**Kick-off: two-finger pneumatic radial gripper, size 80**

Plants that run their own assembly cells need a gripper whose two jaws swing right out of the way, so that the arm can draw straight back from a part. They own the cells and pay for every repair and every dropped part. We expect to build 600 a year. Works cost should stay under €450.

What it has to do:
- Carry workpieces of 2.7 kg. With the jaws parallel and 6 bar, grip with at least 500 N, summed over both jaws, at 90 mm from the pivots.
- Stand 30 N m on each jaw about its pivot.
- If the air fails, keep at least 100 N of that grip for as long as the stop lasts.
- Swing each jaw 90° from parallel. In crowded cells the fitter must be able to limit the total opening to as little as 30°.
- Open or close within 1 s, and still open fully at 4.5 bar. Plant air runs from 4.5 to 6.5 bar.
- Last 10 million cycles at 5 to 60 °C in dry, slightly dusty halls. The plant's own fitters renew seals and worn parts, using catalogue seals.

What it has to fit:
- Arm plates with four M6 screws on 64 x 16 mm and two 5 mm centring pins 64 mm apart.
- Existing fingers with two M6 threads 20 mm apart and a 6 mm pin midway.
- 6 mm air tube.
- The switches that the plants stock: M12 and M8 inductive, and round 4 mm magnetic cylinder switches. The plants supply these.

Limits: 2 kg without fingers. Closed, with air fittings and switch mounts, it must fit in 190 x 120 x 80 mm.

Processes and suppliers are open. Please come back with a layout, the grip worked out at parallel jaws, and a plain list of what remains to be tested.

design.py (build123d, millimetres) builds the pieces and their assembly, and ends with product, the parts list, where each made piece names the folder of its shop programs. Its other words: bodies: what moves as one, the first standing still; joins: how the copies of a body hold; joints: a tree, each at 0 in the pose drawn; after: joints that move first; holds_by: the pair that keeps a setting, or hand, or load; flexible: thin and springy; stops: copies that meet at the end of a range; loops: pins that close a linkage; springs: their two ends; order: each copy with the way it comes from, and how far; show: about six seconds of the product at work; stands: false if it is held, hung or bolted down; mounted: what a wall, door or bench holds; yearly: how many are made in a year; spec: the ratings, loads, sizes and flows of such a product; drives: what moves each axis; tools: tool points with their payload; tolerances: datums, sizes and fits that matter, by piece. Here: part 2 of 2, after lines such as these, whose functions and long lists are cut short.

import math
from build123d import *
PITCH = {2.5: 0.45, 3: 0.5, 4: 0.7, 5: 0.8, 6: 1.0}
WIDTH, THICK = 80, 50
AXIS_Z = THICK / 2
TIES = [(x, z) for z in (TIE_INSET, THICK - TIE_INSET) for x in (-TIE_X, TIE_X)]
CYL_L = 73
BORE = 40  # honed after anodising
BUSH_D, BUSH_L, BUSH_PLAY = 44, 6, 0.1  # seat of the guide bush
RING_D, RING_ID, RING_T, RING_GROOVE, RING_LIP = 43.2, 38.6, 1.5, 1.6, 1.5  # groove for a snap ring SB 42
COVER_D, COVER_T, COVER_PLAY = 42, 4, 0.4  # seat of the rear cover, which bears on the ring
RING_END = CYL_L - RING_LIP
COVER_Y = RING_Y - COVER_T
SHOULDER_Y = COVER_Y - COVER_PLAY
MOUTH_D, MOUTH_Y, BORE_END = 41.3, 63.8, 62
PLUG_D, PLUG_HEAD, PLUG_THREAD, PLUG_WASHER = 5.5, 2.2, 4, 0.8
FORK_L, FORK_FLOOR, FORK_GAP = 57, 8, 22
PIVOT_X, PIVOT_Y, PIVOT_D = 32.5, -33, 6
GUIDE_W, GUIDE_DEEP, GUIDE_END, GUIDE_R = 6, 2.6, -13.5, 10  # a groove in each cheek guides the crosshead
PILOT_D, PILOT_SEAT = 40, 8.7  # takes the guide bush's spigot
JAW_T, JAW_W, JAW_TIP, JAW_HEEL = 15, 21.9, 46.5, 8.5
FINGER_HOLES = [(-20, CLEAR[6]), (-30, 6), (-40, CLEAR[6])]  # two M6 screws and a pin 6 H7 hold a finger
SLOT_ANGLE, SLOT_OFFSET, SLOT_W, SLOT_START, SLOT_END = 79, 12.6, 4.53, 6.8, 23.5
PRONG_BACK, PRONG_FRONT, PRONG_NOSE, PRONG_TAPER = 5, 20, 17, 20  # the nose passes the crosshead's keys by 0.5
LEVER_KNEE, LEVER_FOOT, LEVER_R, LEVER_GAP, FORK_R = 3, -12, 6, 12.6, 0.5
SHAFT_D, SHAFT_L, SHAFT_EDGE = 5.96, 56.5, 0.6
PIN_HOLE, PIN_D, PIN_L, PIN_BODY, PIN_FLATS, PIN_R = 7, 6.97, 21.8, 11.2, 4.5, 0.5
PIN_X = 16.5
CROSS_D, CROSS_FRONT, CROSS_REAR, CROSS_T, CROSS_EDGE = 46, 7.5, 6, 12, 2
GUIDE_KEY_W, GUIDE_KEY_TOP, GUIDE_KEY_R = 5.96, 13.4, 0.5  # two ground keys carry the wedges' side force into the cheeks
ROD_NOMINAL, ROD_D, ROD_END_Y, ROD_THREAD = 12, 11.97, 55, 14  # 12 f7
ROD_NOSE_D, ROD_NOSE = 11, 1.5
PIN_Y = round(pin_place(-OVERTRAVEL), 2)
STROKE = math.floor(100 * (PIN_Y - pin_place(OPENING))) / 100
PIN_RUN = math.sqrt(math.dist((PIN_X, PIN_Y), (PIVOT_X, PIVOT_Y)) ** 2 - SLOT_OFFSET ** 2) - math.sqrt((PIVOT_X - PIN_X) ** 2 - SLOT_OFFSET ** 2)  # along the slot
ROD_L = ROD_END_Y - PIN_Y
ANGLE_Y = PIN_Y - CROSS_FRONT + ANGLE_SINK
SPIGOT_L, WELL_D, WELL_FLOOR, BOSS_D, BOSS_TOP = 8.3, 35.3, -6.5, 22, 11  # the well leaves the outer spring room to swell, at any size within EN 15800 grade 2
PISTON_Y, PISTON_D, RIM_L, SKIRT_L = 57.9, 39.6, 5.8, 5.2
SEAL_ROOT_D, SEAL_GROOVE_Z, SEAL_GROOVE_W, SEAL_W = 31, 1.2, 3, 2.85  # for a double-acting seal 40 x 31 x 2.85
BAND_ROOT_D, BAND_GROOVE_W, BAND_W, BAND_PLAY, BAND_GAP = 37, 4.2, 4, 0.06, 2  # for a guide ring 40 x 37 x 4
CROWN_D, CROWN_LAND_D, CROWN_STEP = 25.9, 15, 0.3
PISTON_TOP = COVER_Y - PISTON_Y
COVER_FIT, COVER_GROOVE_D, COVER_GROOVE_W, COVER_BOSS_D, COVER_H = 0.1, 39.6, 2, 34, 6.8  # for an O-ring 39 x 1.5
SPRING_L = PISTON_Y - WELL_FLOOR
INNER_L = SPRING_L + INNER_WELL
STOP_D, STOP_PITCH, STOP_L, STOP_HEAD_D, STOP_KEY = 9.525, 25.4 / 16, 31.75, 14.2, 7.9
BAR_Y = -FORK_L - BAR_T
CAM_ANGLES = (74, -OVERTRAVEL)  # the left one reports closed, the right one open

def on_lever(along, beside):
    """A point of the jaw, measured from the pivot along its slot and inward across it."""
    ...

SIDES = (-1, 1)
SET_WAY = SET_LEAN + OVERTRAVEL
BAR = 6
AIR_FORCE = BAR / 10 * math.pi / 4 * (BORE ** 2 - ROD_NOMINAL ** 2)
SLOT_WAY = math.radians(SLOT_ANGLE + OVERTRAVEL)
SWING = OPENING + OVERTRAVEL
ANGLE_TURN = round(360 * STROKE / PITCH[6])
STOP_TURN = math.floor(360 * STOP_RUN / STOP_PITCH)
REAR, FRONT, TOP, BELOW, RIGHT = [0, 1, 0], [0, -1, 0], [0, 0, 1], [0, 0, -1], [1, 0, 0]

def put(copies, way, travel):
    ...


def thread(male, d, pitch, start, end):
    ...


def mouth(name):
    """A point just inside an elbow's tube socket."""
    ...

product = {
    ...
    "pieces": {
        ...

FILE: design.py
        "Port plug": {"bought": "screw plug M3 with hexagon socket", "material": "brass C360", "finish": "nickel", "grams": 0.6,
                      "threads": thread(True, 3, PITCH[3], 0, -PLUG_THREAD)},
        "Plug seal": {"bought": "sealing washer M3, polyamide 3 x 5.5 x 0.8", "material": "PA6", "finish": "light grey plastic", "grams": 0.02},
        "Port seal": {"bought": "sealing washer M5, polyamide 5 x 8 x 1.2", "material": "PA6", "finish": "light grey plastic", "grams": 0.05},
    },
    "bodies": {
        "frame": [],
        "piston": ["Piston-1", "Piston seal-1", "Guide ring-1", "Hub O-ring-1", "Ring magnet-1", "Piston screw, thread lock-1", "Buffer ring-1",
                   "Piston rod-1"],
        "left pin": ["Drive pin-1"],
        "right pin": ["Drive pin-2"],
        "angle screw": ["Angle screw-1", "Lock pellet-1", "Stop buffer-1"],
        "stop screw": ["Stop screw-1"],
        "lock nut": ["Lock nut-1"],
        **{body: [f"{piece}-{n}" for piece in ("Jaw", "Pivot shaft", "Set screw, thread lock", "Switch cam", "Cam screw")]
           for n, body in ((1, "left jaw"), (2, "right jaw"))},
    },
    "joins": [
        ["Dowel-1", "Jaw housing-1", "press"],
        ["Rod bearing-1", "Guide bush-1", "press"],
        ["Ring magnet-1", "Piston-1", "glue"],
        ["Stop buffer-1", "Angle screw-1", "snap"],
        ["Lock pellet-1", "Angle screw-1", "press"],
        ["Label-1", "Cylinder housing-1", "glue"],
        *[[f"Switch cam-{n}", f"Pivot shaft-{n}", "clamp"] for n in (1, 2)],
        *[[f"Sensor holder-{n}", f"Reducing sleeve-{n}", "clamp"] for n in (1, 2)],
    ],
    "joints": [
        {"name": "piston", "type": "slide", "on": "frame", "moves": "piston", "at": [0, PISTON_Y, AXIS_Z], "axis": FRONT, "range": [0, STROKE]},
        *[{"name": body, "type": "hinge", "on": "frame", "moves": body, "at": [side * PIVOT_X, PIVOT_Y, AXIS_Z], "axis": [0, 0, side], "range": [0, SWING]}
          for side, body in zip(SIDES, ("left jaw", "right jaw"))],
        *[{"name": f"{name} pin", "type": "slide", "on": f"{name} jaw", "moves": f"{name} pin", "at": [side * PIN_X, PIN_Y, AXIS_Z],
           "axis": [side * math.cos(SLOT_WAY), -math.sin(SLOT_WAY), 0], "range": [0, PIN_RUN]} for side, name in zip(SIDES, ("left", "right"))],
        # Set by hand: the angle screw gives any opening from 180 down to 20 degrees, and the stop screw trims it from outside
        {"name": "stop screw", "type": "screw", "on": "frame", "moves": "stop screw", "at": [0, BAR_Y, AXIS_Z], "axis": REAR,
         "pitch": STOP_PITCH, "range": [0, STOP_TURN], "after": {"lock nut": STOP_TURN}, "holds_by": ["Lock nut-1", "Stop bar-1"]},
        {"name": "lock nut", "type": "screw", "on": "stop screw", "moves": "lock nut", "at": [0, BAR_Y, AXIS_Z], "axis": FRONT,
         "pitch": STOP_PITCH, "range": [0, STOP_TURN]},
        {"name": "angle screw", "type": "screw", "on": "piston", "moves": "angle screw", "at": [0, ANGLE_Y, AXIS_Z], "axis": FRONT,
         "pitch": PITCH[6], "range": [0, ANGLE_TURN], "holds_by": ["Lock pellet-1", "Piston rod-1"]},
    ],
    "loops": [{"between": [body, "piston"], "at": [side * PIN_X, PIN_Y, AXIS_Z], "axis": TOP} for side, body in zip(SIDES, ("left pin", "right pin"))],
    "stops": [
        {"joint": "piston", "at": 0, "between": ["Piston-1", "Rear cover-1"]},
        {"joint": "piston", "at": STROKE, "between": ["Angle screw-1", "Stop screw-1"]},
        {"joint": "angle screw", "at": ANGLE_TURN, "between": ["Angle screw-1", "Stop screw-1"]},
    ],
    "springs": [
        {"copy": copy, "from": ["frame", [0, WELL_FLOOR, AXIS_Z]], "to": ["piston", [0, WELL_FLOOR + length, AXIS_Z]]}
        for copy, length in (("Outer spring-1", SPRING_L), ("Inner spring-1", INNER_L))
    ],
    "drives": [{"joint": "piston", "by": ["Cylinder housing-1", "Piston-1"], "rated": round(AIR_FORCE), "peak": round(AIR_FORCE * 6.5 / BAR), "speed": 50}],
    "tools": [{"on": "Jaw-2", "at": [PIVOT_X - JAW_T / 2, PIVOT_Y + FINGER_HOLES[-1][0], AXIS_Z], "payload_kg": 2.7}],
    "order": [
        put("Jaw housing-1", TOP, 60),
        {"group": "bush", "steps": [
            put("Guide bush-1", REAR, 20), put("Rod bearing-1", FRONT, 15), put("Rod seal-1", REAR, 15), put("Bush O-ring-1", REAR, 15)]},
        put("@bush", REAR, 20),
        put("Dowel-1", REAR, 15),
        put("Cylinder housing-1", REAR, 20),
        *[{"put": [f"Housing screw-{n}"], "path": [[0, 17, 0], [0, 0, math.copysign(15, z - AXIS_Z)]]} for n, (_, z) in enumerate(TIES, 1)],
        {"group": "angle screw", "steps": [put("Angle screw-1", FRONT, 10), put("Lock pellet-1", RIGHT, 10), put("Stop buffer-1", FRONT, 10)]},
        {"group": "rod", "steps": [put("Piston rod-1", TOP, 20), put("Drive pin-1|Drive pin-2", TOP, 25), put("@angle screw", FRONT, 50)]},
        # Bearing and guide grooves hold the rod. Each jaw slides onto its pin, and its shaft drops onto the floor of the bore
        put("@rod", FRONT, 120),
        *[step for n, side in zip((1, 2), SIDES) for step in (
            put(f"Jaw-{n}", [side * math.cos(SLOT_WAY), -math.sin(SLOT_WAY), 0], 60),
            put(f"Pivot shaft-{n}", TOP, 60),
            put(f"Set screw, thread lock-{n}", [side * math.sin(math.radians(SET_WAY)), math.cos(math.radians(SET_WAY)), 0], 35))],
        put("Buffer ring-1", REAR, 35),
        put("Inner spring-1", REAR, 85),
        put("Outer spring-1", REAR, 85),
        {"group": "piston", "steps": [
            put("Piston-1", REAR, 20), put("Piston seal-1", REAR, 15), put("Guide ring-1", FRONT, 15),
            put("Hub O-ring-1", FRONT, 10), put("Ring magnet-1", REAR, 10)]},
        # A fixture presses the piston down on the springs, which are drawn at their fitted length
        put("@piston", REAR, 35),
        put("Piston screw, thread lock-1", REAR, 35),
        {"group": "cover", "steps": [put("Rear cover-1", REAR, 10), put("Cover O-ring-1", FRONT, 10)]},
        put("@cover", REAR, 15),
        put("Retaining ring-1", REAR, 10),
        put("Stop bar-1", FRONT, 30),
        put("Bar screw-1|Bar screw-2", FRONT, 35),
        {"group": "stop", "steps": [put("Stop screw-1", FRONT, 10), put("Lock nut-1", REAR, 30)]},
        put("@stop", FRONT, 30),
        put("Plug seal-1|Plug seal-2", BELOW, 10),
        put("Port plug-1|Port plug-2", BELOW, 10),
        *[step for n in (1, 2) for step in (
            {"group": f"throttle {n}", "steps": [
                put(f"Throttle screw-{n}", RIGHT, 10),
                *[put(copy, [-1, 0, 0], 25) for copy in (f"Port seal-{2 * n}", f"Air elbow-{n}", f"Port seal-{2 * n - 1}")]]},
            put(f"@throttle {n}", RIGHT, 15))],
        put("Sensor holder-1|Sensor holder-2", TOP, 20),
        put("|".join(f"Holder screw-{n}" for n in (1, 2, 3, 4)), TOP, 30),
        put("Reducing sleeve-1|Reducing sleeve-2", REAR, 15),
        put("Pinch screw-1|Pinch screw-2", TOP, 20),
        put("Switch cam-1|Switch cam-2", TOP, 20),
        *[put(f"Cam screw-{n}", [math.sin(math.radians(angle)), -math.cos(math.radians(angle)), 0], 12) for n, angle in enumerate(CAM_ANGLES, 1)],
        put("Label-1", TOP, 10),
    ],
    "show": [
        {"move": {"piston": STROKE}, "seconds": 0.8},
        {"move": {"piston": STROKE}, "seconds": 0.6},
        {"move": {"piston": 0}, "seconds": 0.7},
        {"move": {"piston": 0}, "seconds": 0.9},
        {"move": {"piston": STROKE}, "seconds": 1.5},
        {"move": {"piston": 0}, "seconds": 1.5},
    ],
    # Sizes hold after coating. At their worst, with all play, they take 1.0 of the 1.9 that the piston has left at parallel jaws
    "tolerances": {
        "Cylinder housing": {"general": "ISO 2768-mK", "datums": [[-30, 0, AXIS_Z], [BUSH_D / 2, BUSH_L / 2, AXIS_Z], [0, CYL_L / 2, 0]],
                             "features": [{"at": [BORE / 2, CYL_L / 2, AXIS_Z], "size": "H8", "position": 0.03, "ra": 0.4},
                                          {"at": [BUSH_D / 2, BUSH_L / 2, AXIS_Z], "size": "H7"},
                                          {"at": [-COVER_D / 2, COVER_Y + COVER_T / 2, AXIS_Z], "size": "H8"},
                                          {"at": [-(COVER_D + RING_D) / 4, RING_END, AXIS_Z], "place": 0.05},
                                          {"at": [-(COVER_D + MOUTH_D) / 4, SHOULDER_Y, AXIS_Z], "place": 0.1}]},
        "Jaw housing": {"general": "ISO 2768-mK", "datums": [[-25, 0, 35], [PILOT_D / 2, -FORK_FLOOR / 2, AXIS_Z], [0, -FORK_L / 2, 0]],
                        "features": [{"at": [side * PIVOT_X, PIVOT_Y, z], "d": PIVOT_D, "size": "H7", "position": 0.03}
                                     for side in SIDES for z in (7, THICK - 7)]
                        + [{"at": [PIN_X, -FORK_L / 2, AXIS_Z + side * FORK_GAP / 2], "place": 0.025} for side in SIDES]
                        + [{"at": [side * GUIDE_W / 2, -FORK_L / 2, AXIS_Z + way * (FORK_GAP + GUIDE_DEEP) / 2], "place": 0.015}
                           for side in SIDES for way in SIDES]},
        "Jaw": {"general": "ISO 2768-mK", "datums": [[0, -JAW_TIP / 2, -JAW_W / 2], [PIVOT_D / 2, 0, JAW_W / 4], [-JAW_T / 2, -JAW_TIP + 1, 0]],
                "features": [{"at": [PIVOT_D / 2, 0, JAW_W / 4], "size": "H7"}, {"at": [0, -JAW_TIP / 2, JAW_W / 2], "place": 0.02}]
                + [{"at": [*on_lever(PRONG_TAPER, SLOT_OFFSET + side * SLOT_W / 2), way * (JAW_W + LEVER_GAP) / 4], "place": 0.01}
                   for side in SIDES for way in SIDES]},
        "Pivot shaft": {"features": [{"at": [SHAFT_D / 2, 0, SHAFT_L / 4], "size": "h6", "ra": 0.4}]},
        "Drive pin": {"features": [{"at": [PIN_D / 2, 0, 0], "size": "h6", "ra": 0.4}]
                      + [{"at": [side * PIN_FLATS / 2, 0, way * (PIN_L + PIN_BODY) / 4], "place": 0.005} for side in SIDES for way in SIDES]},
        "Piston rod": {"general": "ISO 2768-mK", "datums": [[ROD_D / 2, ROD_L / 2, 0], [ROD_NOSE_D / 2 - 1, ROD_L, 0], [CROSS_T / 2, 0, CROSS_T / 2]],
                       "features": [{"at": [ROD_D / 2, ROD_L / 2, 0], "size": [-0.004, 0.014], "ra": 0.2}]
                       + [{"at": [side * PIN_X, 0, 0], "d": PIN_HOLE, "size": "H7", "position": 0.03} for side in SIDES]
                       + [{"at": [side * GUIDE_KEY_W / 2, 0, way * (FORK_GAP + GUIDE_DEEP) / 2], "place": 0.005} for side in SIDES for way in SIDES]},
        "Piston": {"general": "ISO 2768-mK", "datums": [[ROD_NOSE_D / 2 - 1, 0, ROD_END_Y - PISTON_Y], [ROD_NOMINAL / 2, 0, ROD_END_Y - PISTON_Y - 1]],
                   "features": [{"at": [ROD_NOMINAL / 2, 0, ROD_END_Y - PISTON_Y - 1], "size": "H8"},
                                {"at": [BAND_ROOT_D / 2, 0, -BAND_GROOVE_W / 2], "size": "h8", "position": 0.03},
                                {"at": [SEAL_ROOT_D / 2, 0, SEAL_GROOVE_Z + SEAL_GROOVE_W / 2], "size": "h9"},
                                {"at": [CROWN_LAND_D / 2 - 1, 0, PISTON_TOP], "place": 0.05}]},
        "Rear cover": {"general": "ISO 2768-mK", "datums": [[COVER_D / 2 - 2, 0, COVER_T]],
                       "features": [{"at": [COVER_D / 4, 0, 0], "place": 0.05}, {"at": [COVER_GROOVE_D / 2, 0, COVER_T / 2], "size": "h9"}]},
    },
    "stands": False,
    "mounted": ["Cylinder housing-1"],
    "spec": {
        "grams": 1600,
        "celsius": [5, 60],
        "flows": [
            {"of": "air", "bar": BAR, "in": mouth("open"), "out": [0, COVER_Y - 1, AXIS_Z + BORE / 2 - 1], "bore": 1},
            {"of": "air", "bar": BAR, "in": mouth("close"), "out": [0, 30, AXIS_Z + 8.5], "bore": 1.5},
        ],
        "mates": [["Cylinder housing-1", "M5"]],
        "work": [{"drive": "piston", "by": "fluid", "out": jaw_name, "travel": SWING, "rated": round(AIR_FORCE)} for jaw_name in ("left jaw", "right jaw")],
        "loads": [{"in": "Cylinder housing-1", "bar": 6.5}, *[{"joint": jaw_name, "newton_metres": 30} for jaw_name in ("left jaw", "right jaw")]],
    },
}
